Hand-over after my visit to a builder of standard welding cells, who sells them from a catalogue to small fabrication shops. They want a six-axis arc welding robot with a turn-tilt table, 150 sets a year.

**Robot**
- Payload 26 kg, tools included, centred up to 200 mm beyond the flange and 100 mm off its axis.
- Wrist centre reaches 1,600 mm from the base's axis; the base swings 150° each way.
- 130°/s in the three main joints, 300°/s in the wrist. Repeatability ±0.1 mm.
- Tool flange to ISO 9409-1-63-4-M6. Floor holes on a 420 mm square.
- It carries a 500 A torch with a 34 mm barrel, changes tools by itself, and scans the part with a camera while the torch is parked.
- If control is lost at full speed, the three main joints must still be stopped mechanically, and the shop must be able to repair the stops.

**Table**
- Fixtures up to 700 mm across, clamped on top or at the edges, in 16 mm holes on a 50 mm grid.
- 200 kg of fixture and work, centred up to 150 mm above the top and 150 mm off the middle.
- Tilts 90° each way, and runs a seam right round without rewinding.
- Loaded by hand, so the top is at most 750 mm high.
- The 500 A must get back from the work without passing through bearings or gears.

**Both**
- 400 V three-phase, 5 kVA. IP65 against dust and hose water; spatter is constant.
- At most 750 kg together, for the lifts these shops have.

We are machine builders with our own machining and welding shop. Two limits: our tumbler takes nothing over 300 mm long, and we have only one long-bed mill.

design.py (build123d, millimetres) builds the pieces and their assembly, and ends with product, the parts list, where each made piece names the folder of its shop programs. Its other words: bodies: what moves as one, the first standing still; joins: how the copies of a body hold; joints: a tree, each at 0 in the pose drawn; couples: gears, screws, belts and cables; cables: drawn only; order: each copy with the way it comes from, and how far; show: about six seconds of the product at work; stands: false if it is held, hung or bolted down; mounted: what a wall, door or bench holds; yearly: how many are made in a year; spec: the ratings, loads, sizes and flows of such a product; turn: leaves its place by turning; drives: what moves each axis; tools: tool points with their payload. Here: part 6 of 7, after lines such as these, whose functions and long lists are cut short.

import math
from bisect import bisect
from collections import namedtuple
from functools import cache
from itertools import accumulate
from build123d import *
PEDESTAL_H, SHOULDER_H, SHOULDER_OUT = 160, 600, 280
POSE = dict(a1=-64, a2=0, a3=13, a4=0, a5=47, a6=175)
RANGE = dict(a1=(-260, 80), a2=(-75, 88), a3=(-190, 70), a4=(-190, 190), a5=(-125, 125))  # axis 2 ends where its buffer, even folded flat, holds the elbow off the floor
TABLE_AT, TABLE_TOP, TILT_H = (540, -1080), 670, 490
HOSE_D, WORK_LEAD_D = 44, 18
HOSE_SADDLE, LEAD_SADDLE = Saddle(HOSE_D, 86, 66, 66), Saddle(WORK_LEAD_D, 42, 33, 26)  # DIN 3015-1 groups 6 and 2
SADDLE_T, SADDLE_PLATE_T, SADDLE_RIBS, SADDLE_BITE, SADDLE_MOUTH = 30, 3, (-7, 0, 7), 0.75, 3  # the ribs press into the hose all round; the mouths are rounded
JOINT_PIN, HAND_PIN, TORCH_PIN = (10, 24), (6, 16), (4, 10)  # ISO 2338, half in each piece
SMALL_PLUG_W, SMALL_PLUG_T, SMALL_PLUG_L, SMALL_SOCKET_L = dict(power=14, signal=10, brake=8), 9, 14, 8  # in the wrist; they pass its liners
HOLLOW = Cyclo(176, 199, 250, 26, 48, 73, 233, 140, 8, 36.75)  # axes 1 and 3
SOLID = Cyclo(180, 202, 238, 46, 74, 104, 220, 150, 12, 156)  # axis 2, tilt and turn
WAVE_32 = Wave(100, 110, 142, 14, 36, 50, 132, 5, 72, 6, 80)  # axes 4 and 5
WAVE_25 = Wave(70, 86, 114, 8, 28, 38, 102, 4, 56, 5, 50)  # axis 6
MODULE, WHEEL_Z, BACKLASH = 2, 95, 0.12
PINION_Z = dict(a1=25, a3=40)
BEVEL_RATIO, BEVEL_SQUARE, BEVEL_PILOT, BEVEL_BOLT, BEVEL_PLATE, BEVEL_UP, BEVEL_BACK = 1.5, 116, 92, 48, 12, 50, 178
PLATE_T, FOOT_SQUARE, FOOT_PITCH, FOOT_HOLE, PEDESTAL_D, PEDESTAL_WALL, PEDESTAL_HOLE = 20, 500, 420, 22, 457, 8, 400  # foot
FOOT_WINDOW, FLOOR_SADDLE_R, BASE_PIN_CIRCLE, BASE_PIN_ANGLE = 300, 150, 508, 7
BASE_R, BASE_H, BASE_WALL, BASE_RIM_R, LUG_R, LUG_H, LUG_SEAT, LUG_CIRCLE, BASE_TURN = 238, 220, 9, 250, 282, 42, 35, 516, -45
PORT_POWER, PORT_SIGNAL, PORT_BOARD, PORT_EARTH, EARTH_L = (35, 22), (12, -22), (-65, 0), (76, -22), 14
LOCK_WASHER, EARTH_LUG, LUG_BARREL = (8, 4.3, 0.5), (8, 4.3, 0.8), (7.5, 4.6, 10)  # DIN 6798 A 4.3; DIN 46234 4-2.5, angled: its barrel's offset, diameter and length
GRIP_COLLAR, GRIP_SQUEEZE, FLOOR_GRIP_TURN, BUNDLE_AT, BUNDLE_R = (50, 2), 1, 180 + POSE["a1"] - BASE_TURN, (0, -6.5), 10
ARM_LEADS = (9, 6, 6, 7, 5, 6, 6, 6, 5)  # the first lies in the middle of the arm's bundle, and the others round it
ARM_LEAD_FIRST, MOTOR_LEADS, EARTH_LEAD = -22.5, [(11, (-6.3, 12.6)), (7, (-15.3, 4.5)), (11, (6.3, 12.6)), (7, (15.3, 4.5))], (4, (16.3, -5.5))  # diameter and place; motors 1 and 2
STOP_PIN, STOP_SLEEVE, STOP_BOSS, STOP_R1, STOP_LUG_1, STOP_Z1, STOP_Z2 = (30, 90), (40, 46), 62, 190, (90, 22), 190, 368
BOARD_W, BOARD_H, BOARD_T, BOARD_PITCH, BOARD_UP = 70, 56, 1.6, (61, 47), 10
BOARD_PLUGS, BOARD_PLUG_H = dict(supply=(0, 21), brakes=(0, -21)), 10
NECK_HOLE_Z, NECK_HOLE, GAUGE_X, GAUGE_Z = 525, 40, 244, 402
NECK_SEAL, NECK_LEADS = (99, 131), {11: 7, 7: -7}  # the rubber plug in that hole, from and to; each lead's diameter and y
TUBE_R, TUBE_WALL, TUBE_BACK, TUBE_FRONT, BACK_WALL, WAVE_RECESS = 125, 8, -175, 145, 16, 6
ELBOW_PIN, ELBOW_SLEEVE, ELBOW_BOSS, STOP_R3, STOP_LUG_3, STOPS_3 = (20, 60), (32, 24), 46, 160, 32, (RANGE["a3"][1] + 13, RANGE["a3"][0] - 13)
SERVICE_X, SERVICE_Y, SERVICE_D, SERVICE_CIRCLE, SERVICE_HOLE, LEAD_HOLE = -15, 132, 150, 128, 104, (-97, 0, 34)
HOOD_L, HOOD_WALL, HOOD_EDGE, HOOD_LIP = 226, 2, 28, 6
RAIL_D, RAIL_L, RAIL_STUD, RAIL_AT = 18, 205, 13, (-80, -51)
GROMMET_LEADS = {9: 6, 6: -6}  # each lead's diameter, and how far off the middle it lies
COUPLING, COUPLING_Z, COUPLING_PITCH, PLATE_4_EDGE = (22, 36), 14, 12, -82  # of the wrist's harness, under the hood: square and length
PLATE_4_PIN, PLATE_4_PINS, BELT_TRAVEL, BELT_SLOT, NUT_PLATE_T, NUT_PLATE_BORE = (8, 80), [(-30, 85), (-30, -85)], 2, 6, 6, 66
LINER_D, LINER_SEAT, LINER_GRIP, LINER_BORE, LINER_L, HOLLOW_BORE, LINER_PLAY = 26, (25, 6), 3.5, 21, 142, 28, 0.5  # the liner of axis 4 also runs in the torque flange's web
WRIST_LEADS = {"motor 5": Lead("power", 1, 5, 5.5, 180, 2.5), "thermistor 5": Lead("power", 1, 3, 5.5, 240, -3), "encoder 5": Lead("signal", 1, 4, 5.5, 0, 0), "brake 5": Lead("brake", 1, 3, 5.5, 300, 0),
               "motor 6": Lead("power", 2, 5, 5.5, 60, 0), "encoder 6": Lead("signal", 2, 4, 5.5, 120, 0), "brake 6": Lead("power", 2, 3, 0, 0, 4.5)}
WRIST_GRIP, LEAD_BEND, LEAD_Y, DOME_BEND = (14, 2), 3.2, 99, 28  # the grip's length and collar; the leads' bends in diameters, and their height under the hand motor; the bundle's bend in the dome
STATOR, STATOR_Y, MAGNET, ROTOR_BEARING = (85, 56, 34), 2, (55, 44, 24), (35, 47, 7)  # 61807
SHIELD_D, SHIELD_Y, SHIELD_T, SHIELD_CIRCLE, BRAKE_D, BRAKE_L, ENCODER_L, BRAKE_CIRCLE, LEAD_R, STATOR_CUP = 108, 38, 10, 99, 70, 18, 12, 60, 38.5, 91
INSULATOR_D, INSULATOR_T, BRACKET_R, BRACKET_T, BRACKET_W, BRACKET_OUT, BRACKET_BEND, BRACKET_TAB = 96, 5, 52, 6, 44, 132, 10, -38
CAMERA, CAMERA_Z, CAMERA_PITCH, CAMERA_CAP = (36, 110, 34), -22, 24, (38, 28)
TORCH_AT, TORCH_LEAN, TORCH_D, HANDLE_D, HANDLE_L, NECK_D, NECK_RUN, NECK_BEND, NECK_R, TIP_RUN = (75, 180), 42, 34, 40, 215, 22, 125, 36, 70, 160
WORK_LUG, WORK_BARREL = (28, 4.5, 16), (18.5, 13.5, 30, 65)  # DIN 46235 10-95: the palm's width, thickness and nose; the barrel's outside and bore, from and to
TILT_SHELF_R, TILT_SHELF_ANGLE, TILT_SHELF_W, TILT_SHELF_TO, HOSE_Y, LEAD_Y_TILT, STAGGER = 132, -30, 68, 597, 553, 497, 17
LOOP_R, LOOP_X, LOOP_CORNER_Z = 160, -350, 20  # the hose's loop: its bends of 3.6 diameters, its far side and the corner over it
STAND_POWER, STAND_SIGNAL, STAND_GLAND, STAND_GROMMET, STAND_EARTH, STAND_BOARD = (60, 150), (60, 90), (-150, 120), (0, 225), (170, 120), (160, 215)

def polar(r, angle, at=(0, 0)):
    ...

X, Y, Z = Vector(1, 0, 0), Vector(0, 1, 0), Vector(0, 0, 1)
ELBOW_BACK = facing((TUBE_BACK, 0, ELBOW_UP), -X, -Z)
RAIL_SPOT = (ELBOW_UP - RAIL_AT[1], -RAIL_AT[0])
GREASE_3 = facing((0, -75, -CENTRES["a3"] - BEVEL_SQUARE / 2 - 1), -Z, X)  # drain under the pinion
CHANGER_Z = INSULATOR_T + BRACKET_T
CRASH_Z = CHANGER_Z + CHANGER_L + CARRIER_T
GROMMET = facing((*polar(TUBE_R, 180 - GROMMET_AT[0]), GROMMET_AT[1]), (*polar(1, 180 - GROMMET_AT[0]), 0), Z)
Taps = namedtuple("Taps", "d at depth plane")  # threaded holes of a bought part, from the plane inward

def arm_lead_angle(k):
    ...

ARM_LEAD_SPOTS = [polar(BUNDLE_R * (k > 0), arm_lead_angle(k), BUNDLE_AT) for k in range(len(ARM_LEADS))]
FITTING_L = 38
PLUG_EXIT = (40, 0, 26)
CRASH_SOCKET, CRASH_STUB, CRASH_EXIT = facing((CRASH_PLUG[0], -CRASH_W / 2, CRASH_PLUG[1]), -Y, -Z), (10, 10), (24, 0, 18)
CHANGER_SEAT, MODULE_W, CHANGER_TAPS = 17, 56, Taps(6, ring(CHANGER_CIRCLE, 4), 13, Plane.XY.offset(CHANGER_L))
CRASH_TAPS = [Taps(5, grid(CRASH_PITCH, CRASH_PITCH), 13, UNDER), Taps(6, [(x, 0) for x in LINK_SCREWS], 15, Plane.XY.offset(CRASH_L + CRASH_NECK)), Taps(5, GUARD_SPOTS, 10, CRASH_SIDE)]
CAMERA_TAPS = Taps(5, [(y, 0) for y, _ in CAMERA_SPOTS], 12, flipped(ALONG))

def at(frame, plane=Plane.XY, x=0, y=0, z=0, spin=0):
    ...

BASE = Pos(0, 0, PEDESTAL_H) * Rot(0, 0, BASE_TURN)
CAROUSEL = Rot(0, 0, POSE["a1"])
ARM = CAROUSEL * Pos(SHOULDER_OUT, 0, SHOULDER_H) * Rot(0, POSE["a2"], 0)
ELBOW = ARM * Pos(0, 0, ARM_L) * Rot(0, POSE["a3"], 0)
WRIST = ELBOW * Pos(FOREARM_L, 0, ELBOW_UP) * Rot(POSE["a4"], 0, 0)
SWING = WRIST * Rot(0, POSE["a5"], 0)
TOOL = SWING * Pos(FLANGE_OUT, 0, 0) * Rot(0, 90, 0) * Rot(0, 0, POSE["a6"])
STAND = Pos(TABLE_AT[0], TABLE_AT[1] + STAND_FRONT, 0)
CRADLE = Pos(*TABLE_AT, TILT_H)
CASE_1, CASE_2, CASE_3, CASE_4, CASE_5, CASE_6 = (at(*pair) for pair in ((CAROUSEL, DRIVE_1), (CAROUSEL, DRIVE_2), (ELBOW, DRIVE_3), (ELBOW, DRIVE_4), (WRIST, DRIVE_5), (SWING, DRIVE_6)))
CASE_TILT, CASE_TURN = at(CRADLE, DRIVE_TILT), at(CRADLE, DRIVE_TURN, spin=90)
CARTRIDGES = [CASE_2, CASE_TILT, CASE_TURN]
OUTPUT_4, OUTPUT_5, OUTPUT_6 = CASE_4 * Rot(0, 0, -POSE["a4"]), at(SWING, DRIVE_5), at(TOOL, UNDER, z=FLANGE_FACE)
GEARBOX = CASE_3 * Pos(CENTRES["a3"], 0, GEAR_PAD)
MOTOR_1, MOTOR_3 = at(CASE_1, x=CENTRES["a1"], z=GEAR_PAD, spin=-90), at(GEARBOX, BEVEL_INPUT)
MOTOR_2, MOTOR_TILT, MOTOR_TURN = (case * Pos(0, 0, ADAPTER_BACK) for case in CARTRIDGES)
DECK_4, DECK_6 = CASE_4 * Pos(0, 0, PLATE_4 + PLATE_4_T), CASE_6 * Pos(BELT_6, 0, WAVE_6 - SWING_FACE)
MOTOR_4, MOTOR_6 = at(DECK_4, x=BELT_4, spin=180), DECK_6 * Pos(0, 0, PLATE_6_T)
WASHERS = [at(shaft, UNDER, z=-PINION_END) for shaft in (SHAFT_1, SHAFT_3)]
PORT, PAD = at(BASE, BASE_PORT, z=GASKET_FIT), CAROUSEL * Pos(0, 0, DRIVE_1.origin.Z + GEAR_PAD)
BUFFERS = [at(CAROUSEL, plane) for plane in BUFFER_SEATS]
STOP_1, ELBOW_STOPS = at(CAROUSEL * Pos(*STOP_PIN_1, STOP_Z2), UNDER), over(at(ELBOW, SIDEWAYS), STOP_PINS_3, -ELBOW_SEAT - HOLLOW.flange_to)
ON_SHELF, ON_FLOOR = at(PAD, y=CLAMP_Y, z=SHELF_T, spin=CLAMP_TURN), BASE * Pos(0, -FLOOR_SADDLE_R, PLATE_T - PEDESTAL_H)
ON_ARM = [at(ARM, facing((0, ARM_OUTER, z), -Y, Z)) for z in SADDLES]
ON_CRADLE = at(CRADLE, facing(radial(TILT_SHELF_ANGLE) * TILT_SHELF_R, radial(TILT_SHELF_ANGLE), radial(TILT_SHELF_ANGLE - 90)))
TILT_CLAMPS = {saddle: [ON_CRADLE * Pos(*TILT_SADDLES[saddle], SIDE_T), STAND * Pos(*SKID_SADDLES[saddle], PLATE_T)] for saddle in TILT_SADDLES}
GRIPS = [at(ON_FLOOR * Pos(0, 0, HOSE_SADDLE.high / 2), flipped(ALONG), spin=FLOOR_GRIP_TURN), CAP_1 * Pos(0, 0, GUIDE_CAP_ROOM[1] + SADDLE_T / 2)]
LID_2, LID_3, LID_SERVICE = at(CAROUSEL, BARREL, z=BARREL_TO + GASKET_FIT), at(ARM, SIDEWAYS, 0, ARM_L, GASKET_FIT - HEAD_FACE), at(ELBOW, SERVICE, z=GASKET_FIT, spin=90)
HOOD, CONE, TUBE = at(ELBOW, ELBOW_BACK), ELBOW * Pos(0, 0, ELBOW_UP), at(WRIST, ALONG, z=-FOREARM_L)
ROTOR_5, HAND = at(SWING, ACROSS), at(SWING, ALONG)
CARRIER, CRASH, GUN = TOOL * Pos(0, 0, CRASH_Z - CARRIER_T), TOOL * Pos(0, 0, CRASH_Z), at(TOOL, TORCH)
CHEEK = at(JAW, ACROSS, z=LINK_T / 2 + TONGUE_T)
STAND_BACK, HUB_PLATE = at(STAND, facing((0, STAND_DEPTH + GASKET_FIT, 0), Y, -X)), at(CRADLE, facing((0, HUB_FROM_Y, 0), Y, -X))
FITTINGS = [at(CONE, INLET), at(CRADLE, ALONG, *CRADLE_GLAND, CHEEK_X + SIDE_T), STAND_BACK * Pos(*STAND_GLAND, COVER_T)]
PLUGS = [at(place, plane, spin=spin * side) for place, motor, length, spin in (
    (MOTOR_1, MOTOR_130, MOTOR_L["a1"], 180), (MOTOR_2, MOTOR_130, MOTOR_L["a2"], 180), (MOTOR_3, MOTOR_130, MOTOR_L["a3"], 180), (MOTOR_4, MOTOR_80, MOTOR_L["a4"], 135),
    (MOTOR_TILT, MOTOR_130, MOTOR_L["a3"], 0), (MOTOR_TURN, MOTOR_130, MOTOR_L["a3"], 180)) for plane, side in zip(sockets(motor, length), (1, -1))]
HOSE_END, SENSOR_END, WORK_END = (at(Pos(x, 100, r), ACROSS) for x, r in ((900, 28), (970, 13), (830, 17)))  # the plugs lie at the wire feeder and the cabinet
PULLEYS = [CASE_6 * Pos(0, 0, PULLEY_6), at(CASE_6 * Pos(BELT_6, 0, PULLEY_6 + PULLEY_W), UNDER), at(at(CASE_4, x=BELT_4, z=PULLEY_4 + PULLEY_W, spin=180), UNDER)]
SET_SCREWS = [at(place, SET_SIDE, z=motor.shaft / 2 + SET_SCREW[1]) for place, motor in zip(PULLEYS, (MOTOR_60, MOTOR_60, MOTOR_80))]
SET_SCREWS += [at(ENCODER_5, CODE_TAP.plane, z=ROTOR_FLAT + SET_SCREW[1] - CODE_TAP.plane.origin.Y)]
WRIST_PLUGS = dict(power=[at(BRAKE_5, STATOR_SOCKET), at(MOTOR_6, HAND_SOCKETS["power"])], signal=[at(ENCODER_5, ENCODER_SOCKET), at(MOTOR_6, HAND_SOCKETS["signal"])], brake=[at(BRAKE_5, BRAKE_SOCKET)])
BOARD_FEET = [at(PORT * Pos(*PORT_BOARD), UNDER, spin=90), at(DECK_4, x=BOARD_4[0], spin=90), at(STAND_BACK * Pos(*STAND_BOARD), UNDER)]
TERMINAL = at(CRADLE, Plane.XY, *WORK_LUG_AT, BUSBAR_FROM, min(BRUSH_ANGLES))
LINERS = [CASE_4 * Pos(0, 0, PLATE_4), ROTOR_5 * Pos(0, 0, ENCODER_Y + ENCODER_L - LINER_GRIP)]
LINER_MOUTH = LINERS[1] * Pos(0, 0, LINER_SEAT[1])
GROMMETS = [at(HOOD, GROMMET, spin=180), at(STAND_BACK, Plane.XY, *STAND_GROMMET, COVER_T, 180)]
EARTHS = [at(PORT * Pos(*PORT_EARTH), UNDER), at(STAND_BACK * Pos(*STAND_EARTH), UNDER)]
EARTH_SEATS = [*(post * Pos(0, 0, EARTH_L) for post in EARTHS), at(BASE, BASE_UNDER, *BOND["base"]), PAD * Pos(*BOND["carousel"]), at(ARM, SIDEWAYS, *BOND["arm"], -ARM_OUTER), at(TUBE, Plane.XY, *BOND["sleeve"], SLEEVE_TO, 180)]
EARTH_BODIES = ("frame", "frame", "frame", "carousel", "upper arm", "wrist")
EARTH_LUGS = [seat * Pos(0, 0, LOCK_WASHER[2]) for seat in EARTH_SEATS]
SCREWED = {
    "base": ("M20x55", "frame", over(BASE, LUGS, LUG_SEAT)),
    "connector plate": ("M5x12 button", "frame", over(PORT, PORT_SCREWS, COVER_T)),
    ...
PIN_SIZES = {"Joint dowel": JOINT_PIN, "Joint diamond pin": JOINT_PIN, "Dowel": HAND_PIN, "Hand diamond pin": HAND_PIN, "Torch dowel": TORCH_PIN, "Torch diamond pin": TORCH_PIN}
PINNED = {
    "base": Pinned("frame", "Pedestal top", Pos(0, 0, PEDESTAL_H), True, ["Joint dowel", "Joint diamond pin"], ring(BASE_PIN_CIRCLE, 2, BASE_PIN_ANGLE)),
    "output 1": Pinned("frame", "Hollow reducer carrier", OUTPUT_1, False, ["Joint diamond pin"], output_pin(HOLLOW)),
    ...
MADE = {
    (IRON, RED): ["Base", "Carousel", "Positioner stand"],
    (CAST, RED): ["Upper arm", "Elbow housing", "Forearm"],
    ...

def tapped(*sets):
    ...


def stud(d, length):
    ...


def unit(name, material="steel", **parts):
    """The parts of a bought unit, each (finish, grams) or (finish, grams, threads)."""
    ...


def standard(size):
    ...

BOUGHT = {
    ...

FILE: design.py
    **unit("keyed latching plug, 60 V 1 A, 6 poles", "PA6", Wrist_signal_plug=("black plastic", 2)),
    **unit("keyed latching plug, 60 V 3 A, 2 poles", "PA6", Wrist_brake_plug=("black plastic", 1.5)),
    **unit("keyed harness plug and socket with foot, 630 V: 8 x 10 A and 12 screened signal poles", "PA6", Harness_coupling=("black plastic", 30)),
    **unit("keyed angle sensor plug, 24 V, 4 poles", "PA6", Collision_plug=("black plastic", 6)),
    **unit("tool changer 124 with signal modules", "aluminium", Tool_changer=("blackened steel", 2100, tapped(CHANGER_TAPS))),
    **unit("torch collision sensor, 24 V", "aluminium", Collision_box=("aluminium", 800, tapped(*CRASH_TAPS))),
    **unit("stereo camera with pattern projector, 24 V 6 W", "aluminium", Stereo_camera=("aluminium", 340, tapped(CAMERA_TAPS)), Camera_cap=("black plastic", 10)),
    **unit("robot MIG torch 500 A, 36 degree neck", "brass", Torch_body=("black plastic", 700), Torch_collar=("brass", 20), Torch_nut=("black plastic", 50), Torch_neck=("blackened steel", 450), Gas_nozzle=("copper", 75), Contact_tip=("copper", 35)),
    **unit("central torch connector 500 A", "brass", Hose_plug=("black plastic", 400)),
    **unit("welding plug DIX 95, 500 A, for the work lead", "brass", Work_plug=("black rubber", 190)),
    **unit("supply and signal plug M23, 24 V 3 A, 17 poles", "zinc", Sensor_plug=("nickel", 90)),
    "Workpiece": {"bought": "customer's carrier plate, tacked", "material": "steel", "finish": "#55555a steel", "prop": True, "grams": 11000},
    "Hollow reducer O-ring": {"bought": "ORING 194x3"},
    "Reducer O-ring": {"bought": "ORING 197x3"},
    "Hollow face O-ring": {"bought": "ORING 112x3"},
    "Face O-ring": {"bought": "ORING 100x3"},
    "Washer": {"bought": "ISO7089 M6"},
    "Hand washer": {"bought": "ISO7089 M5"},
    "Faceplate washer": {"bought": "ISO7089 M12"},
    **{name: {"bought": f"ISO2338 {d}x{length}"} for name, (d, length) in {"Joint dowel": JOINT_PIN, "Torch dowel": TORCH_PIN, "Stop pin": STOP_PIN, "Elbow stop pin": ELBOW_PIN, "Plate dowel": PLATE_4_PIN}.items()},
    **{name: {"bought": "diamond locating pin {} x {}, hardened and ground, press shank u6".format(*PIN_SIZES[name]), "material": "steel", "finish": "steel", "grams": grams}
       for name, grams in {"Joint diamond pin": 12, "Hand diamond pin": 2.8, "Torch diamond pin": 0.8}.items()},
    "Lug nut": {"bought": "ISO4032 M10"},
    "Dowel": {"bought": "ISO2338 6x16"},
    "Drive pin": {"bought": "ISO2338 3x10"},
    "Set screw": {"bought": "ISO4026 M4x4"},
    "Guide O-ring": {"bought": "ORING 68x2"},
    "Collar O-ring": {"bought": "ORING 78x2"},
    **{f"Screw {size}": {"bought": standard(size)} for size, _, _ in SCREWED.values()},
}
PIECES = {**{name: {"folder": name.lower().replace(" ", "_"), "material": material, "finish": finish} for (material, finish), names in MADE.items() for name in names}, **BOUGHT}
PIECES["Cable rail"]["threads"] = stud(8, RAIL_STUD)
PIECES["Elbow housing"]["threads"] = tapped(Taps(8, [RAIL_SPOT], RAIL_STUD + 1, ELBOW_BACK.offset(-HOOD_LIP)))


def copies(*names):
    """'Post-1..4' stands for Post-1 to Post-4, and a bare name for its first copy."""
    found = []
    for name in names:
        piece, _, run = name.rpartition("-") if name[-1].isdigit() else (name, "", "1")
        first, _, last = run.partition("..")
        found += [f"{piece}-{n}" for n in range(int(first), int(last or first) + 1)]
    return found


def screws_of(joint):
    size, _, places = SCREWED[joint]
    before = sum(len(others) for kind, _, others in list(SCREWED.values())[:list(SCREWED).index(joint)] if kind == size)
    return copies(f"Screw {size}-{before + 1}..{before + len(places)}")


def pins_of(joint):
    names = [(key, pin) for key, pinned in PINNED.items() for pin in pinned.pins]
    return [f"{pin}-{sum(other == pin for _, other in names[:k + 1])}" for k, (key, pin) in enumerate(names) if key == joint]


def way(place, direction=Z):
    return list((place * Pos(direction)).position - place.position)


def point(place, *xyz):
    return list((place * Pos(*xyz)).position)


CARRIED = {
    "frame": ["Base"],
    "carousel": ["Carousel", "Hollow reducer case", "Hollow reducer O-ring", "Hollow face O-ring-3", "Base motor", "Shoulder motor", "Motor plug-1..2", "Encoder plug-1..2", "Reducer case", "Reducer O-ring", "Motor adapter", "Input seal", "Guide seal", "Barrel cover", "Barrel gasket", "Hose shelf", "Hose saddle-1..2",
                 "Hose saddle plate", "Guide cap", "Guide gasket", "Harness grip-2", "Neck grommet", "Buffer-1..2", "Stop pin", "Stop sleeve", "Grease plug-1..2", "Grease plug-7", "Gauge plug", "Wheel bearing outer ring", "Lock washer-4", "Earth lug-4"],
    "upper arm": ["Upper arm", "Reducer carrier", "Hollow reducer carrier-2", "Cable duct", "Hose saddle-9..14", "Hub cover", "Hub gasket", "Grease plug-3", "Grease plug-10", "Shoulder ring", "Elbow ring",
                  "Face O-ring", "Hollow face O-ring-2", "Lock washer-5", "Earth lug-5"],
    "elbow": ["Elbow housing", "Forearm", "Hollow reducer case-2", "Hollow reducer O-ring-2", "Bevel gearbox", "Servo motor", "Roll motor", "Motor plug-3..4", "Encoder plug-3..4", "Circular spline", "Roll motor plate", "Roll belt", "Post-1..4", "Hood post-1..2", "Motor hood",
              "Grommet", "Cable liner", "Push-on ring", "Brake board-2", "Board post-5..8", "Service cover", "Service gasket", "Cable rail", "Grease plug-4", "Nose bearing outer ring", "Nose seal", "Conduit fitting",
              "Elbow stop pin-1..2", "Elbow stop sleeve-1..2", "Wheel bearing outer ring-2", "Face O-ring-4", "Harness coupling", "Nut plate", "Plate dowel-1..2", "Washer-1..4"],
    "wrist": ["Wrist body", "Torque flange", "Torque tube", "Nose sleeve", "Flexspline", "Nose bearing inner ring", "Circular spline-2", "Blanking plug", "Lock washer-6", "Earth lug-6"],

    "swing": ["Swing housing", "Hand housing", "Flexspline-2", "Wrist stator", "End shield", "Rotor bearing outer ring", "Brake", "Encoder", "Cable liner-2", "Push-on ring-2", "Hand circular spline", "Hand motor", "Hand motor plate", "Hand belt", "Wrist cover",
              "Liner bearing inner ring", "Stator socket", "Wrist power plug-1..2", "Wrist signal plug-1..2", "Wrist brake plug", "Wrist cable grip", "Hand washer-1..2", "Wave washer"],
    "flange": ["Tool flange", "Hand flexspline", "Tool dowel", "Insulator", "Insulating bush-1..4", "Sensor bracket", "Stereo camera", "Camera cap", "Tool changer", "Tool carrier", "Collision box", "Spatter guard", "Torch link", "Link cheek", "Torch clamp", "Clamp cap", "Torch body", "Torch nut", "Torch neck",
               "Gas nozzle", "Contact tip", "Torch collar", "Collision plug"],
    "cradle": ["Cradle hub plate", "Cradle side-1..2", "Cradle plate", "Cradle pan", "Reducer carrier-2", "Reducer case-3", "Reducer O-ring-3", "Motor adapter-3", "Input seal-3", "Servo motor-3", "Motor plug-6", "Encoder plug-6", "Conduit fitting-2", "Entry plug",
               "Grease plug-5", "Grease plug-9", "Face O-ring-2", "Brush post-1..3", "Brush holder-1..3", "Brush-1..3", "Busbar", "Work lug", "Spring washer", "Lug nut",
               "Cradle shelf", "Hose saddle-5..6", "Hose saddle plate-3", "Lead saddle-1..2", "Lead saddle plate"],
    "table": ["Table plate", "Table skirt-1..8", "Table rib-1..4", "Faceplate", "Reducer carrier-3", "Grease plug-6", "Workpiece", "Face O-ring-3", "Slip ring", "Table insulator", "Faceplate bush-1..12", "Faceplate washer-1..12", "Screw cap-1..12", "Brush guard"],
    "wheel 1": ["Centre wheel", "Hollow reducer centre gear", "Wheel bearing inner ring"],
    "rotor 1": ["Base motor rotor", "Small pinion", "End washer"],
    "rotor 2": ["Shoulder motor rotor", "Reducer input gear"],
    "wheel 3": ["Centre wheel-2", "Hollow reducer centre gear-2", "Wheel bearing inner ring-2"],
    "pinion 3": ["Bevel output shaft", "Large pinion", "End washer-2"],
    "rotor 3": ["Servo motor rotor", "Bevel input shaft"],
    "generator 4": ["Wave generator", "Input pulley"],
    "rotor 4": ["Roll motor rotor", "Large pulley", "Set screw-3"],
    "rotor 5": ["Rotor shaft", "Wave generator-2", "Wrist rotor", "Rotor bearing inner ring", "Brake disc", "Encoder ring", "Drive pin-1..2", "Set screw-4", "Liner bearing outer ring"],
    "generator 6": ["Hand wave generator", "Small pulley", "Set screw"],
    "rotor 6": ["Hand motor rotor", "Small pulley-2", "Set screw-2"],
    "rotor tilt": ["Servo motor rotor-2", "Reducer input gear-2"],
    "rotor turn": ["Servo motor rotor-3", "Reducer input gear-3"],
}
BODIES = {body: copies(*names) + [name for joint, (_, carrier, _) in SCREWED.items() if carrier == body for name in screws_of(joint)]
          + [name for joint, pinned in PINNED.items() if pinned.body == body for name in pins_of(joint)] for body, names in CARRIED.items()}

JOINS = [[*copies(a, b), how] for how, pairs in {
    "weld": [("Pedestal wall", "Pedestal foot"), ("Pedestal top", "Pedestal wall"), ("Torque tube", "Torque flange"), ("Nose sleeve", "Torque tube"), ("Cradle shelf", "Cradle hub plate"), ("Cradle plate", "Cradle hub plate"), *((f"Cradle side-{n}", other) for n in (1, 2) for other in ("Cradle hub plate", "Cradle plate")),
             *((f"Table skirt-{n}", "Table plate") for n in range(1, 9)), *((f"Table rib-{n}", "Table plate") for n in range(1, 5))],
    "press": [("Cable liner", "Roll motor plate"), ("Cable liner-2", "Encoder"), *((f"Push-on ring-{n}", f"Cable liner-{n}") for n in (1, 2)), ("Harness bush", "Base"), ("Harness bush-2", "Cable guide"),
              ("Harness grip-2", "Guide cap"), ("Neck grommet", "Carousel"), ("Wrist cable grip", "Cable liner-2"), ("Plate dowel", "Elbow housing"), ("Plate dowel-2", "Elbow housing"),
              ("Liner bearing outer ring", "Rotor shaft"), ("Stop pin", "Carousel"), ("Stop sleeve", "Stop pin"), ("Stator socket", "End shield"),
              *(pair for n in (1, 2) for pair in ((f"Wheel bearing inner ring-{n}", f"Centre wheel-{n}"), (f"Elbow stop pin-{n}", "Elbow housing"), (f"Elbow stop sleeve-{n}", f"Elbow stop pin-{n}"))),
              *((name, pinned.seat) for joint, pinned in PINNED.items() for name in pins_of(joint)),
              ("Nose bearing inner ring", "Nose sleeve"), *((name, "Rotor shaft") for name in ("Rotor bearing inner ring", "Drive pin", "Drive pin-2")),
              ("Nose seal", "Forearm"), ("Guide seal", "Carousel"), *((f"Input seal-{n}", f"Motor adapter-{n}") for n in (1, 2, 3)),
              ("Blanking plug", "Wrist body"), ("Grommet", "Motor hood"), ("Grommet-2", "Stand cover"),
              # The motors' plugs are pushed on and locked by a bayonet ring or a latch
              *((f"{kind} plug-{n}", motor) for n, motor in enumerate(("Base motor", "Shoulder motor", "Servo motor", "Roll motor", "Servo motor-2", "Servo motor-3"), 1) for kind in ("Motor", "Encoder")),
              ("Wrist power plug", "Stator socket"), ("Wrist signal plug", "Encoder"), ("Wrist brake plug", "Brake"), ("Wrist power plug-2", "Hand motor"), ("Wrist signal plug-2", "Hand motor"), ("Collision plug", "Collision box")],
    "glue": [("Tool dowel", "Tool flange"), ("Wrist stator", "End shield"), ("Wrist rotor", "Rotor shaft"), ("Table insulator", "Faceplate")],
    "clamp": [("Torch body", "Torch clamp"), ("Torch body", "Clamp cap"), ("Harness grip", "Hose saddle-3"), ("Harness grip", "Hose saddle-4")],
    "rests": [("Workpiece", "Table plate")],
}.items() for a, b in pairs]


def hinge(name, on, moves, place, direction=Z, limits=None):
    return {"name": name, "type": "hinge", "on": on, "moves": moves, "at": point(place, 0, 0, 0), "axis": way(place, direction), **({"range": list(limits)} if limits else {})}


def from_pose(axis):
    return [end - POSE[axis] for end in RANGE[axis]]


JOINTS = [
    hinge("axis 1", "frame", "carousel", CASE_1, Z, from_pose("a1")),
    {**hinge("axis 2", "carousel", "upper arm", CASE_2, Z, from_pose("a2")), "after": {"axis 1": -70, "axis 3": -140}},  # to lean right forward, the arm first turns from the table and lifts its forearm
    hinge("axis 3", "upper arm", "elbow", CASE_3, Z, from_pose("a3")),
    hinge("axis 4", "elbow", "wrist", WRIST, X, from_pose("a4")),
    hinge("axis 5", "wrist", "swing", WRIST, Y, from_pose("a5")),
    hinge("axis 6", "swing", "flange", TOOL, Z, (-360, 360)),
    hinge("tilt", "frame", "cradle", CASE_TILT, Z, (-110, 110)),
    hinge("turn", "cradle", "table", CASE_TURN, -Z, (-360, 360)),
    *(hinge(body, on, body, place, direction) for body, on, place, direction in (
        ("wheel 1", "carousel", CASE_1, Z), ("rotor 1", "carousel", MOTOR_1, Z), ("rotor 2", "carousel", MOTOR_2, Z), ("wheel 3", "elbow", CASE_3, Z), ("pinion 3", "elbow", GEARBOX, Z), ("rotor 3", "elbow", MOTOR_3, Z),
        ("generator 4", "elbow", CASE_4, -Z), ("rotor 4", "elbow", MOTOR_4, -Z), ("rotor 5", "swing", ROTOR_5, Z), ("generator 6", "swing", CASE_6, -Z), ("rotor 6", "swing", MOTOR_6, -Z),
        ("rotor tilt", "frame", MOTOR_TILT, Z), ("rotor turn", "cradle", MOTOR_TURN, -Z))),
]


def geared(follows, drive, ratio, a, b, inside=True):
    return {"follows": follows, "drive": drive, "ratio": ratio, "between": copies(a, b), **({"unit": True} if inside else {})}


COUPLES = [
    geared("wheel 1", "axis 1", HOLLOW.ratio, "Hollow reducer centre gear", "Hollow reducer carrier"),
    geared("rotor 1", "wheel 1", -WHEEL_Z / PINION_Z["a1"], "Small pinion", "Centre wheel", False),
    geared("rotor 2", "axis 2", SOLID.ratio, "Reducer input gear", "Reducer carrier"),
    geared("wheel 3", "axis 3", HOLLOW.ratio, "Hollow reducer centre gear-2", "Hollow reducer carrier-2"),
    geared("pinion 3", "wheel 3", -WHEEL_Z / PINION_Z["a3"], "Large pinion", "Centre wheel-2", False),
    geared("rotor 3", "pinion 3", BEVEL_RATIO, "Bevel input shaft", "Bevel output shaft"),
    geared("generator 4", "axis 4", -WAVE_32.ratio, "Wave generator", "Flexspline"),
    {"follows": "rotor 4", "drive": "generator 4", "between": copies("Large pulley", "Input pulley"), "belt": "Roll belt-1"},
    geared("rotor 5", "axis 5", -WAVE_32.ratio - 1, "Wave generator-2", "Circular spline-2"),
    geared("generator 6", "axis 6", -WAVE_25.ratio, "Hand wave generator", "Hand flexspline"),
    {"follows": "rotor 6", "drive": "generator 6", "between": copies("Small pulley-2", "Small pulley"), "belt": "Hand belt-1"},
    geared("rotor tilt", "tilt", SOLID.ratio, "Reducer input gear-2", "Reducer carrier-2"),
    geared("rotor turn", "turn", SOLID.ratio, "Reducer input gear-3", "Reducer carrier-3"),
]
# Rated torques are the motor's times ratio and an efficiency of 0.8, or the reducer's own limit where that is less, and the turn's is set lower; peaks are the reducers' limits, or about 2.5 times the rated torque where that is less.
# Reducer 1's bearings carry 1900 Nm at full stretch. The controller's ramps keep them under the 3920 Nm that they may take in use; axis 2's peak, in an emergency stop, gives 5200 of the 7840 allowed then
DRIVES = [{"joint": joint, "by": copies(fixed, moving), "rated": rated, "peak": peak, "speed": speed, "brake": True} for joint, fixed, moving, rated, peak, speed in (
    ("axis 1", "Base motor", "Base motor rotor", 1176, 2940, 150), ("axis 2", "Shoulder motor", "Shoulder motor rotor", 1600, 4000, 150), ("axis 3", "Servo motor", "Servo motor rotor", 800, 2000, 150),
    ("axis 4", "Roll motor", "Roll motor rotor", 120, 280, 360), ("axis 5", "Wrist stator", "Wrist rotor", 120, 280, 360), ("axis 6", "Hand motor", "Hand motor rotor", 50, 127, 500),
    ("tilt", "Servo motor-2", "Servo motor rotor-2", 1000, 2500, 60), ("turn", "Servo motor-3", "Servo motor rotor-3", 400, 1000, 100))]


def put(names, place=Location(), direction=Z, travel=60):
    """One step of assembly; names are parted by commas, and @ marks a group."""
    found = [names] if names[0] == "@" else copies(*names.split(", "))
    return {"put": found, "from": way(place, direction), "travel": travel}


def screw_on(*joints):
    return [{"put": screws_of(joint), "from": way(SCREWED[joint][2][0]), "travel": int(SCREWED[joint][0].split()[0].split("x")[1]) + 30} for joint in joints]


def pin_in(joint):
    pinned = PINNED[joint]
    return {"put": pins_of(joint), "from": way(pinned.face, Z if pinned.under else -Z), "travel": 60}


def screw_from_side(joint, middle, lift):
    """Screws under an overhang are brought in from the side."""
    return [{"put": [name], "path": [way(place, lift * Z), list((place.position - middle.position).normalized() * 400)]} for name, place in zip(screws_of(joint), SCREWED[joint][2])]


def group(name, steps, place=Location(), direction=Z, travel=150):
    return [{"group": name, "steps": steps}, put("@" + name, place, direction, travel)]


def plug_in(n):
    return [put(f"Motor plug-{n}, Encoder plug-{n}", PLUGS[2 * n - 1], Z, 15)]


def hollow_reducer(n, axis, place):
    steps = [put(f"Hollow reducer case-{n}, Hollow reducer carrier-{n}, Hollow reducer centre gear-{n}"), put(f"Hollow reducer O-ring-{n}", place), put(f"Centre wheel-{n}", place), *screw_on(f"wheel {axis}"),
             put(f"Wheel bearing outer ring-{n}, Wheel bearing inner ring-{n}", place)]
    return [*group(f"reducer {axis}", steps, place, -Z), *screw_on(f"case {axis}")]


def cartridge(n, axis, motor, rotor):
    place = CARTRIDGES[n - 1]
    steps = [put(f"Reducer case-{n}, Reducer carrier-{n}, Reducer input gear-{n}"), put(f"Reducer O-ring-{n}", place), put(f"Motor adapter-{n}", place), put(f"Input seal-{n}, Grease plug-{n + 6}", place),
             put(f"{motor}, {rotor}", place, Z, 80), *screw_on(f"motor {axis}", f"input {axis}")]
    return [*group(f"drive {axis}", steps, place, -Z, 400), *screw_on(f"case {axis}")]


def pulley_on(n, name, direction):
    return [put(name, PULLEYS[n - 1], direction), put(f"Set screw-{n}", SET_SCREWS[n - 1], Z, 30)]


def liner_in(n):
    return [put(f"Cable liner-{n}", LINERS[n - 1], -Z), put(f"Push-on ring-{n}", LINERS[n - 1])]


def earth_on(n):
    return [*(put(f"{name}-{n}", EARTH_SEATS[n - 1]) for name in ("Earth post", "Lock washer", "Earth lug")[n > len(EARTHS):]), *screw_on(f"earth {n}")]


def saddle_on(kind, n, place, joint, *inside):
    """Lower half, what it holds, upper half, cover plate and screws."""
    return [*(put(name, place, Z, 120) for name in (f"{kind} saddle-{2 * n - 1}", *inside, f"{kind} saddle-{2 * n}", f"{kind} saddle plate-{n}")), *screw_on(joint)]


def board_on(n):
    return [put(f"Board post-{4 * n - 3}..{4 * n}", BOARD_FEET[n - 1]), put(f"Brake board-{n}", BOARD_FEET[n - 1]), *screw_on(f"board {n}")]


TURRET = [put("Carousel"), *hollow_reducer(1, 1, CASE_1), put("Stop pin", STOP_1), put("Stop sleeve", STOP_1), put("Guide seal"), *group("guide", [put("Cable guide"), put("Guide O-ring", travel=130), put("Collar O-ring", direction=-Z)], direction=-Z),
          put("Hollow face O-ring", direction=-Z), pin_in("output 1"), *group("base", [put("Base"), put("Harness bush, Grease plug-11", direction=-Z), *earth_on(3)], direction=-Z), *screw_on("output 1"), put("Harness bush-2"), *earth_on(4),
          put("Guide gasket"), put("Guide cap"), *screw_on("guide cap"), put("Harness grip-2"), put("Neck grommet", CAROUSEL, -X)]
SHOULDER_STEPS = [
    put("Connector gasket", PORT), *group("connectors", [put("Connector plate"), put("Power socket, Signal socket", PORT), *screw_on("sockets 1"), *earth_on(1), *board_on(1)], PORT), *screw_on("connector plate"), put("Grease plug-1..2"), put("Gauge plug", CAROUSEL, X),
    put("Hollow face O-ring-3"), *group("motor 1", [put("Base motor, Base motor rotor"), put("Small pinion", WASHERS[0]), put("End washer", WASHERS[0]), *screw_on("pinion 1")]), *screw_on("motor 1"), *plug_in(1), put("Hose shelf"), *screw_on("shelf"), *saddle_on("Hose", 1, ON_SHELF, "shelf saddle"),
    *cartridge(1, 2, "Shoulder motor", "Shoulder motor rotor"), {"put": copies("Motor plug-2", "Encoder plug-2"), "path": [way(PLUGS[2], 12 * Z), way(CASE_2, 120 * Z)]}, put("Barrel gasket", LID_2), put("Barrel cover", LID_2), *screw_on("barrel cover"),
    *(put(f"Buffer-{n}", place, Z, 30) for n, place in enumerate(BUFFERS, 1)), put("Face O-ring", CASE_2, -Z), pin_in("output 2"), put("Upper arm", CASE_2, -Z, 150), put("Shoulder ring", CASE_2, -Z, 150), *screw_on("output 2"),
    put("Grease plug-3", CASE_2, -Z), *earth_on(5), *(put(", ".join(f"Hose saddle-{n}" for n in half), ARM, -Y) for half in ((9, 11, 13), (10, 12, 14))), put("Cable duct", ARM, -Y, 80), *screw_on("duct")]
ELBOW_STEPS = [
    put("Elbow housing"), *hollow_reducer(2, 3, CASE_3), put("Elbow stop pin-1..2", ELBOW, -Y), put("Elbow stop sleeve-1..2", ELBOW, -Y), put("Grease plug-4", at(ELBOW, GREASE_3)),
    *group("gearbox", [put("Bevel gearbox, Bevel output shaft, Bevel input shaft"), put("Large pinion", WASHERS[1]), put("End washer-2", WASHERS[1]), *screw_on("pinion 3"), put("Face O-ring-4", GEARBOX, -Z, 80)], GEARBOX), *screw_on("gearbox"),
    put("Servo motor, Servo motor rotor", MOTOR_3, Z, 80), *screw_on("motor 3"), *plug_in(3),
    *group("roll drive", [put("Circular spline, Flexspline, Wave generator"), put("Input pulley", CASE_4), *screw_on("pulley 4"), *group("torque tube", [put("Torque flange"), put("Torque tube", TUBE), put("Nose sleeve", TUBE)], TUBE), *screw_from_side("output 4", OUTPUT_4 * Pos(0, 0, -9), 32)], CASE_4, Z, 850),
    *screw_on("case 4"), put("Post-1..4", HOOD), put("Plate dowel-1..2", HOOD), put("Roll belt", CASE_4),
    *group("motor 4", [put("Roll motor plate"), put("Roll motor, Roll motor rotor", DECK_4), put("Nut plate", DECK_4, -Z), *screw_on("motor 4"), *pulley_on(3, "Large pulley", Z), *board_on(2), put("Hood post-1..2", DECK_4), *liner_in(1)], DECK_4, Z, 200),
    put("Washer-1..4", DECK_4), *screw_on("plate 4"), put("Harness coupling", DECK_4, -X), *screw_on("coupling"), *plug_in(4), *group("hood", [put("Motor hood"), put("Grommet", at(HOOD, GROMMET))], HOOD, Z, 240), *screw_on("hood"), put("Cable rail", HOOD),
    put("Forearm", ELBOW, X, 480), *screw_on("forearm"), put("Nose bearing outer ring, Nose bearing inner ring", TUBE, Z, 90), put("Nose seal", TUBE, Z, 70), put("Conduit fitting", FITTINGS[0]), put("Service gasket", LID_SERVICE), put("Service cover", LID_SERVICE), *screw_on("service cover"),
    *earth_on(6), pin_in("wrist"), put("Hollow face O-ring-2", CASE_3, -Z), pin_in("output 3")]
MOTOR_5_STEPS = [
    put("End shield"), put("Wrist stator", ROTOR_5, -Z), put("Stator socket", ROTOR_5), put("Wave washer", ROTOR_5, -Z), put("Rotor bearing outer ring, Rotor bearing inner ring", ROTOR_5, -Z),
    *group("rotor 5", [put("Rotor shaft"), put("Drive pin-1..2", ROTOR_5, -Z), put("Liner bearing outer ring, Liner bearing inner ring", ROTOR_5, -Z), put("Wrist rotor", ROTOR_5, Z, 80)], ROTOR_5, -Z),
    put("Brake, Brake disc", ROTOR_5), *group("encoder", [put("Encoder, Encoder ring"), *liner_in(2)], ROTOR_5, Z, 170), *screw_on("brake"), put("Set screw-4", SET_SCREWS[3], Z, 30),
    put("Wrist cable grip", ROTOR_5, Z, 30), *(put(f"Wrist {kind} plug", places[0], Z, 30) for kind, places in WRIST_PLUGS.items())]
WRIST_STEPS = [
    put("Wrist body"), put("Blanking plug", WRIST, -Y), put("Circular spline-2, Flexspline-2, Wave generator-2", WRIST, Y), *screw_on("case 5"), put("Swing housing", WRIST, Y), *screw_on("output 5"),
    *group("motor 5", MOTOR_5_STEPS, ROTOR_5, Z, 170), *screw_on("shield"), pin_in("hand"), put("Hand housing", HAND), *screw_on("hand"),
    *group("hand reducer", [put("Hand circular spline, Hand flexspline, Hand wave generator"), *pulley_on(1, "Small pulley", Z)], HAND), *screw_on("case 6"),
    {"put": ["Hand belt-1"], "in_place": "wound"},  # the belt is endless: it is laid in its pocket before the hand housing goes on
    *group("motor 6", [put("Hand motor, Hand motor rotor"), put("Hand motor plate", DECK_6, -Z), *screw_on("motor 6"), *pulley_on(2, "Small pulley-2", Z)], DECK_6, Z, 60), put("Hand washer-1..2", HAND), *screw_on("plate 6"),
    put("Wrist power plug-2, Wrist signal plug-2", WRIST_PLUGS["power"][1], Z, 15), put("Wrist cover", HAND, -Z, 160), *screw_on("wrist cover"), put("Tool flange", TOOL), *screw_on("output 6")]
TOOL_STEPS = [
    put("Tool dowel", TOOL), put("Insulator", TOOL), *group("sensor", [put("Sensor bracket"), put("Stereo camera, Camera cap", TOOL, X), *screw_on("camera")], TOOL), put("Tool changer", TOOL), put("Insulating bush-1..4", TOOL), *screw_on("changer"),
    *group("torch mount", [put("Tool carrier"), pin_in("changer"), pin_in("collision box"), put("Collision box", TOOL), *screw_on("collision box")], TOOL), *screw_from_side("carrier", CRASH, 24), put("Collision plug", TOOL, -Y),
    *group("link", [put("Torch link"), pin_in("link"), pin_in("tongue")], TOOL, Z, 60), *screw_on("link"), put("Spatter guard", TOOL, -X), *screw_on("guard"),
    *group("clamp", [put("Torch clamp"), pin_in("torch")], CHEEK, Z, 60), put("Link cheek", CHEEK), *screw_on("cheek"), {"put": copies("Torch body", "Torch collar", "Torch nut", "Torch neck", "Gas nozzle", "Contact tip"), "path": [way(GUN, 30 * X), way(GUN, 25 * X - 70 * Z), way(GUN, -400 * Y)]}, put("Clamp cap", GUN, X), *screw_on("clamp"), put("Hose plug, Sensor plug, Work plug")]
POSITIONER = [
    put("Positioner stand"), put("Stand foot", direction=-Z), *screw_on("stand foot"), *cartridge(2, "tilt", "Servo motor-2", "Servo motor rotor-2"),
    *saddle_on("Hose", 4, STAND, "skid saddle"), *saddle_on("Lead", 2, STAND, "skid lead saddle"), put("Stand gasket", STAND_BACK),
    *group("stand cover", [put("Stand cover"), put("Power socket-2, Signal socket-2, Conduit fitting-3, Grommet-2", STAND_BACK), *screw_on("sockets 2"), *earth_on(2), *board_on(3)], STAND_BACK), *screw_on("stand cover"), *plug_in(5),
    put("Face O-ring-2", direction=-Y), pin_in("output tilt"),
    *group("cradle", [put("Cradle plate"), put("Cradle side-1..2", direction=-Z), put("Cradle hub plate", direction=Y), put("Cradle shelf", direction=Y), *cartridge(3, "turn", "Servo motor-3", "Servo motor rotor-3"), *plug_in(6), put("Conduit fitting-2", direction=X), put("Entry plug", direction=-X),
                      put("Brush post-1..3"), *screw_on("brush post"), put("Busbar"), *screw_on("busbar"), put("Work lug", direction=-Z, travel=30), put("Spring washer"), *screw_on("work lug"), put("Lug nut", direction=-Z, travel=30),
                      *saddle_on("Hose", 3, ON_CRADLE, "cradle saddle"), *saddle_on("Lead", 1, ON_CRADLE, "cradle lead saddle"), put("Cradle pan", direction=-Z, travel=220), *screw_on("pan", "pan front")], direction=-Y), *screw_on("output tilt"), put("Grease plug-5", direction=-Y),
    put("Face O-ring-3"), *group("faceplate", [put("Faceplate"), put("Table insulator", direction=-Z), put("Slip ring", direction=-Z), *screw_on("slip ring"), put("Faceplate bush-1..12"), put("Faceplate washer-1..12")]),
    *screw_on("output turn"), put("Screw cap-1..12"), put("Grease plug-6"), *(put(f"Brush holder-{n}, Brush-{n}") for n in (1, 2, 3)), *screw_on("brush holder"), put("Brush guard"), *screw_on("brush guard"),
    *group("table", [put("Table plate"), *(put(f"Table skirt-{n}", direction=-Z, travel=100) for n in range(1, 9)), put("Table rib-1..4", direction=-Z)], travel=120), *screw_on("table")]
ORDER = [put("Pedestal foot"), put("Pedestal wall"), put("Pedestal top"), pin_in("base"), *saddle_on("Hose", 2, ON_FLOOR, "floor saddle", "Harness grip"),
         *group("turret", TURRET), *screw_from_side("base", BASE * Pos(0, 0, LUG_SEAT), 70), *SHOULDER_STEPS, *group("positioner", POSITIONER), put("Workpiece"),
         *group("elbow", ELBOW_STEPS, CASE_3), put("Elbow ring", LID_3, Z, 100), *screw_on("output 3"), put("Grease plug-10", LID_3, Z, 100), put("Hub gasket", LID_3), put("Hub cover", LID_3), *screw_on("hub cover"),
         *group("wrist", WRIST_STEPS, TUBE, Z, 70), *({"put": [name], "from": way(place), "travel": 60} for name, place in zip(screws_of("wrist"), SCREWED["wrist"][2])), *TOOL_STEPS]


def leg(body, place, *spots):
    return [(body, (place * Pos(*spot)).position) for spot in spots]


def through(body, place, saddle):
    """The straight way through a saddle."""
    return [(*spot, Vector(way(place, X))) for spot in leg(body, place, *((side * SADDLE_T / 2, 0, saddle.high / 2) for side in (-1, 1)))]


def bent(r, run):
    """Straights from point to point with a bend of radius r in each corner; each point of the way has its heading."""
    steps = [(b[1] - a[1]).normalized() for a, b in zip(run, run[1:])]
    found = [(*run[0][:2], steps[0])]
    for (body, corner, *_), into, out in zip(run[1:], steps, steps[1:]):
        angle, inward = math.radians(into.get_angle(out)), (out - into * into.dot(out)).normalized()
        start, count = corner - into * r * math.tan(angle / 2), math.ceil(angle / 0.55)
        for t in (angle * k / count for k in range(count + 1)):
            spot = start + (into * math.sin(t) + inward * (1 - math.cos(t))) * r
            found += [(body, spot, into * math.cos(t) + inward * math.sin(t))] * (t > 0 or (spot - found[-1][1]).dot(into) > r / 20)
    return found[:len(found) - ((run[-1][1] - found[-1][1]).length < r / 20)] + [(*run[-1][:2], steps[-1])]


def headings(run):
    steps = [(b[1] - a[1]).normalized() for a, b in zip(run, run[1:])]
    means = [steps[0], *((a + b).normalized() for a, b in zip(steps, steps[1:])), steps[-1]]
    return [given[0] * math.copysign(1, given[0].dot(mean)) if given else mean for (_, _, *given), mean in zip(run, means)]


def beside(run, r, angle, across=Vector(1, 2, 3)):
    """The way of one strand, r off the middle of a bundle; the angle counts from across at its start."""
    strand, before = [], headings(run)[0]
    across = (across - before * across.dot(before)).normalized()
    for (body, spot, *given), ahead in zip(run, headings(run)):
        across, before = across - (before + ahead) * (across.dot(ahead) / (1 + before.dot(ahead))), ahead
        strand.append((body, spot + across * polar(r, angle)[0] + ahead.cross(across) * polar(r, angle)[1], *given))
    return strand


def up_to_grip(run, grip, spot):
    """The strand of a bundle that ends in this hole of a grip."""
    return beside(run[::-1], math.hypot(*spot), -math.degrees(math.atan2(spot[1], spot[0])), Vector(way(grip, X)))[::-1]


def cable(d, run, finish="black rubber"):
    return {"d": d, "finish": finish, "through": [[body, list(spot), list(ahead)] for (body, spot, *_), ahead in zip(run, headings(run))]}


def to_plug(n, body, straight):
    """The last corner before a motor's plug, and the plug."""
    return leg(body, PLUGS[n - 1] * Pos(PLUG_EXIT), (straight, 0, 0), (0, 0, 0))


def into_plug(n, body):
    return to_plug(n, body, 16)


def onto_board(n, body, name, up=BOARD_PLUG_H):
    return leg(body, BOARD_FEET[n - 1] * Pos(*BOARD_PLUGS[name], BOARD_UP + BOARD_T), (0, 0, up + 10), (0, 0, up))


def from_socket(place, socket, x, y):
    return leg("frame", place * Pos(socket[0] + x, socket[1] + y), (0, 0, -10), (0, 0, -26))


def onto_lug(n):
    return leg(EARTH_BODIES[n - 1], EARTH_LUGS[n - 1] * Pos(LUG_BARREL[0], 0, LUG_BARREL[2]), (0, 0, 8), (0, 0, 0))


GRIP_END = SADDLE_T / 2 + GRIP_COLLAR[1]
FLOOR_Z = PLATE_T + HOSE_SADDLE.high / 2 - PEDESTAL_H
# Axis 1's harness is gripped on the pedestal's floor, lies in a loop, rises free through the guide and is gripped again in its cap: the metre between takes the 170 degrees each way from mid-range
FLOOR_WAY = through("frame", ON_FLOOR, HOSE_SADDLE)
BASE_LOOP = [*leg("frame", BASE, (-10, 160, 72), (25, 105, 56), (100, 45, 5), (140, -40, -60), (98, -126, -100)), FLOOR_WAY[1],
             *bent(70, [FLOOR_WAY[0], *leg("frame", BASE, (-FLOOR_SADDLE_R, -FLOOR_SADDLE_R, FLOOR_Z), (-FLOOR_SADDLE_R, FLOOR_SADDLE_R, FLOOR_Z), (0, FLOOR_SADDLE_R, FLOOR_Z), (0, 0, FLOOR_Z)),
                        *leg("carousel", GRIPS[1], (0, 0, -GRIP_END))]), *leg("carousel", GRIPS[1], (0, 0, GRIP_END))]


def up_guide(spot):
    return up_to_grip(BASE_LOOP, GRIPS[1], spot)


def from_cap(spot, rise):
    """The cap's grip, and the first corner over it."""
    return leg("carousel", GRIPS[1], (*spot, GRIP_END), (*spot, GRIP_END + rise))


# The arm's hose is clamped on the shelf and three times under the duct; the loops between hold the slack for axes 2 and 3
ARM_HOSE = [*leg("carousel", CAROUSEL, (-50, -160, 497), (-38, -216, 488)), *through("carousel", ON_SHELF, HOSE_SADDLE), *leg("carousel", CAROUSEL, (75, -333, 486), (150, -362, 497)),
            *leg("upper arm", ARM, (-14, -350, -8), (0, -322, 85)), *(spot for place in ON_ARM for spot in through("upper arm", place, HOSE_SADDLE)),
            *leg("upper arm", ARM, (-30, -328, 680), (-29, -349, 747), (13, -358, 809), (102, -342, 845)), *leg("elbow", FITTINGS[0], (-57, 56, 190), (-5, 12, 109), (0, 0, 56), (0, 0, FITTING_L))]
ARM_BUNDLE = [*bent(40, from_cap(BUNDLE_AT, 52) + leg("carousel", CAROUSEL, (-34, -96, 520))), *ARM_HOSE, *leg("elbow", FITTINGS[0], (0, 0, -10), (0, 0, -24)),
              *leg("elbow", CONE, (176, -54, 4), (130, -50, 22), (0, -46, 62), (-115, -6, 95)), *leg("elbow", HOOD * Pos(*LEAD_HOLE[:2]), (0, 0, -BACK_WALL - 4), (0, 0, 10), (0, 0, 30))]
# The wrist's leads lie loose and greased, with no tie from the coupling to the grip that turns with axis 5: these 1.4 m take axes 4 and 5 together, 225 degrees a metre of the 360 that they are made for
HOOD_LOOP = bent(46, leg("elbow", DECK_4 * Pos(0, 0, COUPLING_Z + COUPLING[1]), (LEAD_HOLE[0], 0, 0), (LEAD_HOLE[0], 0, 50), (0, 0, 50), (0, 0, -22)))
WRIST_BUNDLE = [*HOOD_LOOP, *leg("elbow", DECK_4, (0, 0, 4), (0, 0, -LINER_L - 8)),
                *bent(DOME_BEND, leg("wrist", WRIST, (-240, 0, 0), (-168, 0, 0), (-100, -55, 0), (0, -120, 0)) + leg("swing", LINER_MOUTH, (0, 0, -WRIST_GRIP[0]))), *leg("swing", LINER_MOUTH, (0, 0, WRIST_GRIP[1]))]
TORCH_HOSE = [*leg("flange", GUN, (0, 0, -HANDLE_L), (0, 0, -HANDLE_L - 18)),
              *leg("frame", Location(), (560, -1135, 1268), (470, -990, 1345), (418, -860, 1430), (477, -770, 1560), (600, -680, 1680), (790, -570, 1712), (940, -470, 1625), (997, -400, 1470), (984, -340, 1255), (873, -270, 970), (795, -220, 720),
                   (800, -160, 300), (850, -80, 70)), *leg("frame", HOSE_END, (0, 0, -60), (0, 0, 0))]

# At either end of the tilt the hose's loop needs 1.08 m of its 1.25, and the lead's 0.77 m of its 0.92; in between they roll under the tilt reducer, the hose at 3.6 diameters' radius
(HOSE_IN, HOSE_OUT), (HOSE_DOWN, HOSE_AWAY), (LEAD_IN, LEAD_OUT), (LEAD_DOWN, LEAD_AWAY) = (
    through(body, place, saddle) for saddle, places in TILT_CLAMPS.items() for body, place in zip(("cradle", "frame"), places))
HOSE_Z, LEAD_Z = (PLATE_T + saddle.high / 2 - TILT_H for saddle in TILT_CLAMPS)


def along_shelf(saddle, x):
    return leg("cradle", TILT_CLAMPS[saddle][0], (x, 0, saddle.high / 2))


TABLE_HOSE = [*bent(3 * HOSE_D, leg("cradle", FITTINGS[1], (0, 0, FITTING_L), (0, 0, FITTING_L + 160)) + along_shelf(HOSE_SADDLE, -160) + [HOSE_IN]),
              *bent(LOOP_R, [HOSE_OUT, *along_shelf(HOSE_SADDLE, 180), *leg("frame", CRADLE, (LOOP_X, HOSE_Y, LOOP_CORNER_Z), (LOOP_X, HOSE_Y, HOSE_Z)), HOSE_DOWN]),
              *bent(3 * HOSE_D, [HOSE_AWAY, *leg("frame", CRADLE, (420, HOSE_Y, HOSE_Z)), *leg("frame", FITTINGS[2], (-270, 0, FITTING_L + 140), (0, 0, FITTING_L + 140), (0, 0, FITTING_L))])][::-1]
WORK_LEAD = [*bent(60, leg("cradle", TERMINAL * Pos(0, WORK_BARREL[3], -WORK_BARREL[0] / 2), (0, 0, 0), (0, 30, 0)) + leg("cradle", CRADLE, (184, 330, 20)) + along_shelf(LEAD_SADDLE, -76) + [LEAD_IN]),
             *bent(90, [LEAD_OUT, *along_shelf(LEAD_SADDLE, 90), *leg("frame", CRADLE, (-190, LEAD_Y_TILT, -250), (-190, LEAD_Y_TILT, LEAD_Z)), LEAD_DOWN]),
             *bent(60, [LEAD_AWAY, *leg("frame", CRADLE, (310, LEAD_Y_TILT, LEAD_Z), (310, 580, -481)), *leg("frame", WORK_END, (20, 8, -200), (0, 0, -60), (0, 0, 0))])]


def arm_strand(k, socket, *rest):
    bundle = beside(ARM_BUNDLE, 8.6 * (k > 0), arm_lead_angle(k), Vector(way(CAROUSEL, X)))
    return cable(ARM_LEADS[k], from_socket(PORT, socket, 5 * k - 20, -6) + up_guide(ARM_LEAD_SPOTS[k]) + bundle[2:] + [spot for run in rest for spot in run])


def wrist_lead(name, start=(), first=0):
    """From the hood through both liners and the grip, and over the encoder to its plug."""
    lead = WRIST_LEADS[name]
    spot, r, plug = polar(lead.r, lead.angle), LEAD_BEND * lead.d, WRIST_PLUGS[lead.plug][lead.n - 1] * Pos(0, lead.off, SMALL_PLUG_L)
    corners = [(SWING.inverse() * place).position for place in (LINER_MOUTH * Pos(*spot), plug * Pos(0, 0, r + 0.5))]
    down = leg("swing", plug, *[(0, 0, r + 0.5)] * (name == "encoder 5"), (0, 0, 0))
    way_out = bent(r, leg("swing", LINER_MOUTH, (*spot, WRIST_GRIP[1])) + leg("swing", SWING, *((p.X, LEAD_Y, p.Z) for p in corners)) + down)
    return cable(lead.d, [*start, *up_to_grip(WRIST_BUNDLE, LINER_MOUTH, spot)[first:-1], *way_out])


def through_neck(d):
    return leg("carousel", CAROUSEL, (NECK_SEAL[0] - 24, NECK_LEADS[d], NECK_HOLE_Z), (NECK_SEAL[1] + 3 * d + 4, NECK_LEADS[d], NECK_HOLE_Z))


EARTH_GREEN = "#9bbf1e plastic"
MOTOR_WAYS = [from_cap(MOTOR_LEADS[0][1], 38) + leg("carousel", CAROUSEL, (-44, 82, 530)) + to_plug(1, "carousel", 52),
              from_cap(MOTOR_LEADS[1][1], 24) + leg("carousel", CAROUSEL, (-42, 80, 506)) + to_plug(2, "carousel", 80),
              *(from_cap(spot, 38) + through_neck(d) + to_plug(n, "carousel", 3 * d + 2) for n, (d, spot) in enumerate(MOTOR_LEADS[2:], 3))]
CABLES = [
    *(cable(d, from_socket(PORT, socket, 8 * n - 12, 6) + up_guide(spot)[:-1] + bent(3 * d, MOTOR_WAYS[n])) for n, ((d, spot), socket) in enumerate(zip(MOTOR_LEADS, 2 * (PORT_POWER, PORT_SIGNAL)))),
    *(cable(d, from_socket(place, socket, x, y) + leg("frame", place, spot) + onto_board(n, "frame", name)) for d, place, socket, x, y, spot, n, name in (
        (5, PORT, PORT_POWER, -40, 6, (-42, 18, -62), 1, "supply"), (5, PORT, PORT_POWER, -46, -6, (-28, 8, -48), 1, "brakes"),
        (5, STAND_BACK, STAND_POWER, 46, 0, (134, 172, -56), 3, "supply"), (5, STAND_BACK, STAND_POWER, 36, 6, (126, 198, -66), 3, "brakes"))),
    *(cable(EARTH_LEAD[0], run, EARTH_GREEN) for run in (
        from_socket(PORT, PORT_POWER, 48, 0) + leg("frame", PORT, (84, 0, -46)) + onto_lug(1),
        from_socket(STAND_BACK, STAND_POWER, 48, -8) + leg("frame", STAND_BACK, (142, 130, -54)) + onto_lug(2),
        onto_lug(1)[::-1] + leg("frame", BASE, (-60, 130, 66), (-14, 64, 88)) + onto_lug(3),
        from_socket(PORT, PORT_POWER, 42, 0) + up_guide(EARTH_LEAD[1])[:-1] + bent(20, from_cap(EARTH_LEAD[1], 21) + leg("carousel", EARTH_LUGS[3] * Pos(LUG_BARREL[0], 0, LUG_BARREL[2]), (0, 0, 55), (0, 0, 0))),
        onto_lug(4)[::-1] + leg("carousel", CAROUSEL, (20, -82, 484), (-36, -116, 486)) + beside(ARM_HOSE, 15, 0, -Z)[:12]
        + bent(15, leg("upper arm", EARTH_LUGS[4] * Pos(LUG_BARREL[0], 0, LUG_BARREL[2]), (0, -30, 22), (0, 0, 22), (0, 0, 0))))),
    cable(3, beside(WRIST_BUNDLE, 8.5, 45, Vector(way(DECK_4, X)))[:len(HOOD_LOOP) + 3] + bent(9, leg("wrist", WRIST, (-180, 0, 4), (-154, 0, 4)) + leg("wrist", EARTH_LUGS[5] * Pos(LUG_BARREL[0], 0, LUG_BARREL[2]), (0, 0, 15), (0, 0, 0))), EARTH_GREEN),
    cable(HOSE_D, ARM_HOSE, "black plastic"),
    *(arm_strand(k, socket, leg("elbow", HOOD * Pos(0, 0, -GROMMET_LEADS[d]), (-94, 24, 74), (-80, 52, 104), (-36, 72, 110), (8, 68, 110)), leg("elbow", GROMMETS[0] * Pos(GROMMET_LEADS[d], 0), (0, 0, -24), (0, 0, -8), (0, 0, 6), (0, 0, 16)), leg("elbow", ELBOW, *spots), into_plug(n, "elbow")) for d, k, socket, n, spots in (
        (9, 0, PORT_POWER, 5, [(-258, -148, -46), (-218, -118, -122)]), (6, 1, PORT_SIGNAL, 6, [(-276, -146, -40), (-238, -118, -90)]))),
    *(arm_strand(k, socket, leg("elbow", DECK_4, (-94, 34 * side, 14), (-58, 64 * side, 28), (-16, 70 * side, 44)), into_plug(n, "elbow")) for k, socket, side, n in ((3, PORT_POWER, 1, 7), (5, PORT_SIGNAL, -1, 8))),
    arm_strand(7, PORT_POWER, leg("elbow", DECK_4, (-96, -20, 10), (-88, -24, 40), (-75, -10, 48)), onto_board(2, "elbow", "supply")),
    cable(4, onto_board(2, "elbow", "brakes")[::-1] + leg("elbow", DECK_4, (-34, 20, 46), (-34, 54, 48), (-16, 70, 44)) + into_plug(7, "elbow")),
    *(arm_strand(2 * k, socket, leg("elbow", DECK_4 * Pos(*polar(5, 90 * k, LEAD_HOLE)), (0, 0, 0), (0, 0, COUPLING_Z))) for k, socket in enumerate(2 * (PORT_POWER, PORT_SIGNAL), 1)),
    *(wrist_lead(name) for name in ("motor 5", "thermistor 5", "encoder 5", "motor 6", "encoder 6")),
    *(wrist_lead(name, onto_board(2, "elbow", "brakes")[::-1] + leg("elbow", DECK_4, (-19, 0, high)), len(HOOD_LOOP) - 1) for name, high in (("brake 5", 52), ("brake 6", 48))),
    *(cable(d, leg("swing", SWING, (-LEAD_R, SHIELD_Y, z), (-LEAD_R, STATOR_Y + STATOR[2], z))) for d, z in ((4.5, -1.2), (2, 2.3))),  # the stator's winding and its thermistor
    cable(32, TORCH_HOSE),
    *(cable(5, leg("flange", TOOL, *spots) + beside(TORCH_HOSE[2:-3], off, angle) + leg("frame", SENSOR_END, (-70, -50, -200), (0, 0, -60), (0, 0, 0))) for off, angle, spots in (
        (19, 0, [(BRACKET_OUT + 18, -CAMERA[1] / 2, CAMERA_Z), (BRACKET_OUT + 20, -74, CAMERA_Z), (196, -72, -26), (228, -36, -12)]),
        (0, 0, [point(at(Pos(0, 0, CRASH_Z), CRASH_SOCKET), *CRASH_EXIT), (-22, -54, 78), (-8, -72, 66), (50, -78, 58), (130, -74, 42), (190, -58, 30), (222, -32, 12)]),
        (19, 16, [(84, -MODULE_W / 2, CHANGER_Z + 14), (86, -52, CHANGER_Z + 14), (130, -66, 28), (190, -52, 20), (224, -36, 2)]))),
    *(cable(d, bent(3 * d, leg("frame", STAND_BACK, (socket[0] + off, socket[1], -10), (socket[0] + off, socket[1], -11 - 3 * d), (-x, STAND_GROMMET[1], -11 - 3 * d), (-x, STAND_GROMMET[1], 140)) + to_plug(n, "frame", 70)))
      for (d, x), socket, off, n in zip(GROMMET_LEADS.items(), (STAND_POWER, STAND_SIGNAL), (-30, -22), (9, 10))),
    cable(WORK_LEAD_D, WORK_LEAD),
    cable(HOSE_D, TABLE_HOSE, "black plastic"),
    *(cable(d, from_socket(STAND_BACK, socket, -4, -3) + leg("frame", STAND_BACK, (socket[0] - 46, socket[1] - 4, -66), (-112, 118, -64)) + beside(leg("frame", FITTINGS[2], (0, 0, -24)) + TABLE_HOSE + leg("cradle", FITTINGS[1], (0, 0, -18)), 5, angle) + leg("cradle", CRADLE, spot) + into_plug(n, "cradle"))
      for d, socket, angle, n, spot in ((9, STAND_POWER, 0, 11, (62, -91, -54)), (6, STAND_SIGNAL, 180, 12, (30, -96, -38)))),
]

product = {
    "name": "Six-axis arc welding robot with turn-tilt table",
    "yearly": 150,
    "pieces": PIECES,
    "bodies": BODIES,
    "joins": JOINS,
    "joints": JOINTS,
    "couples": COUPLES,
    "drives": DRIVES,
    "tools": [{"on": "Tool flange-1", "at": point(TOOL, 0, 0, 0), "payload_kg": 26}],
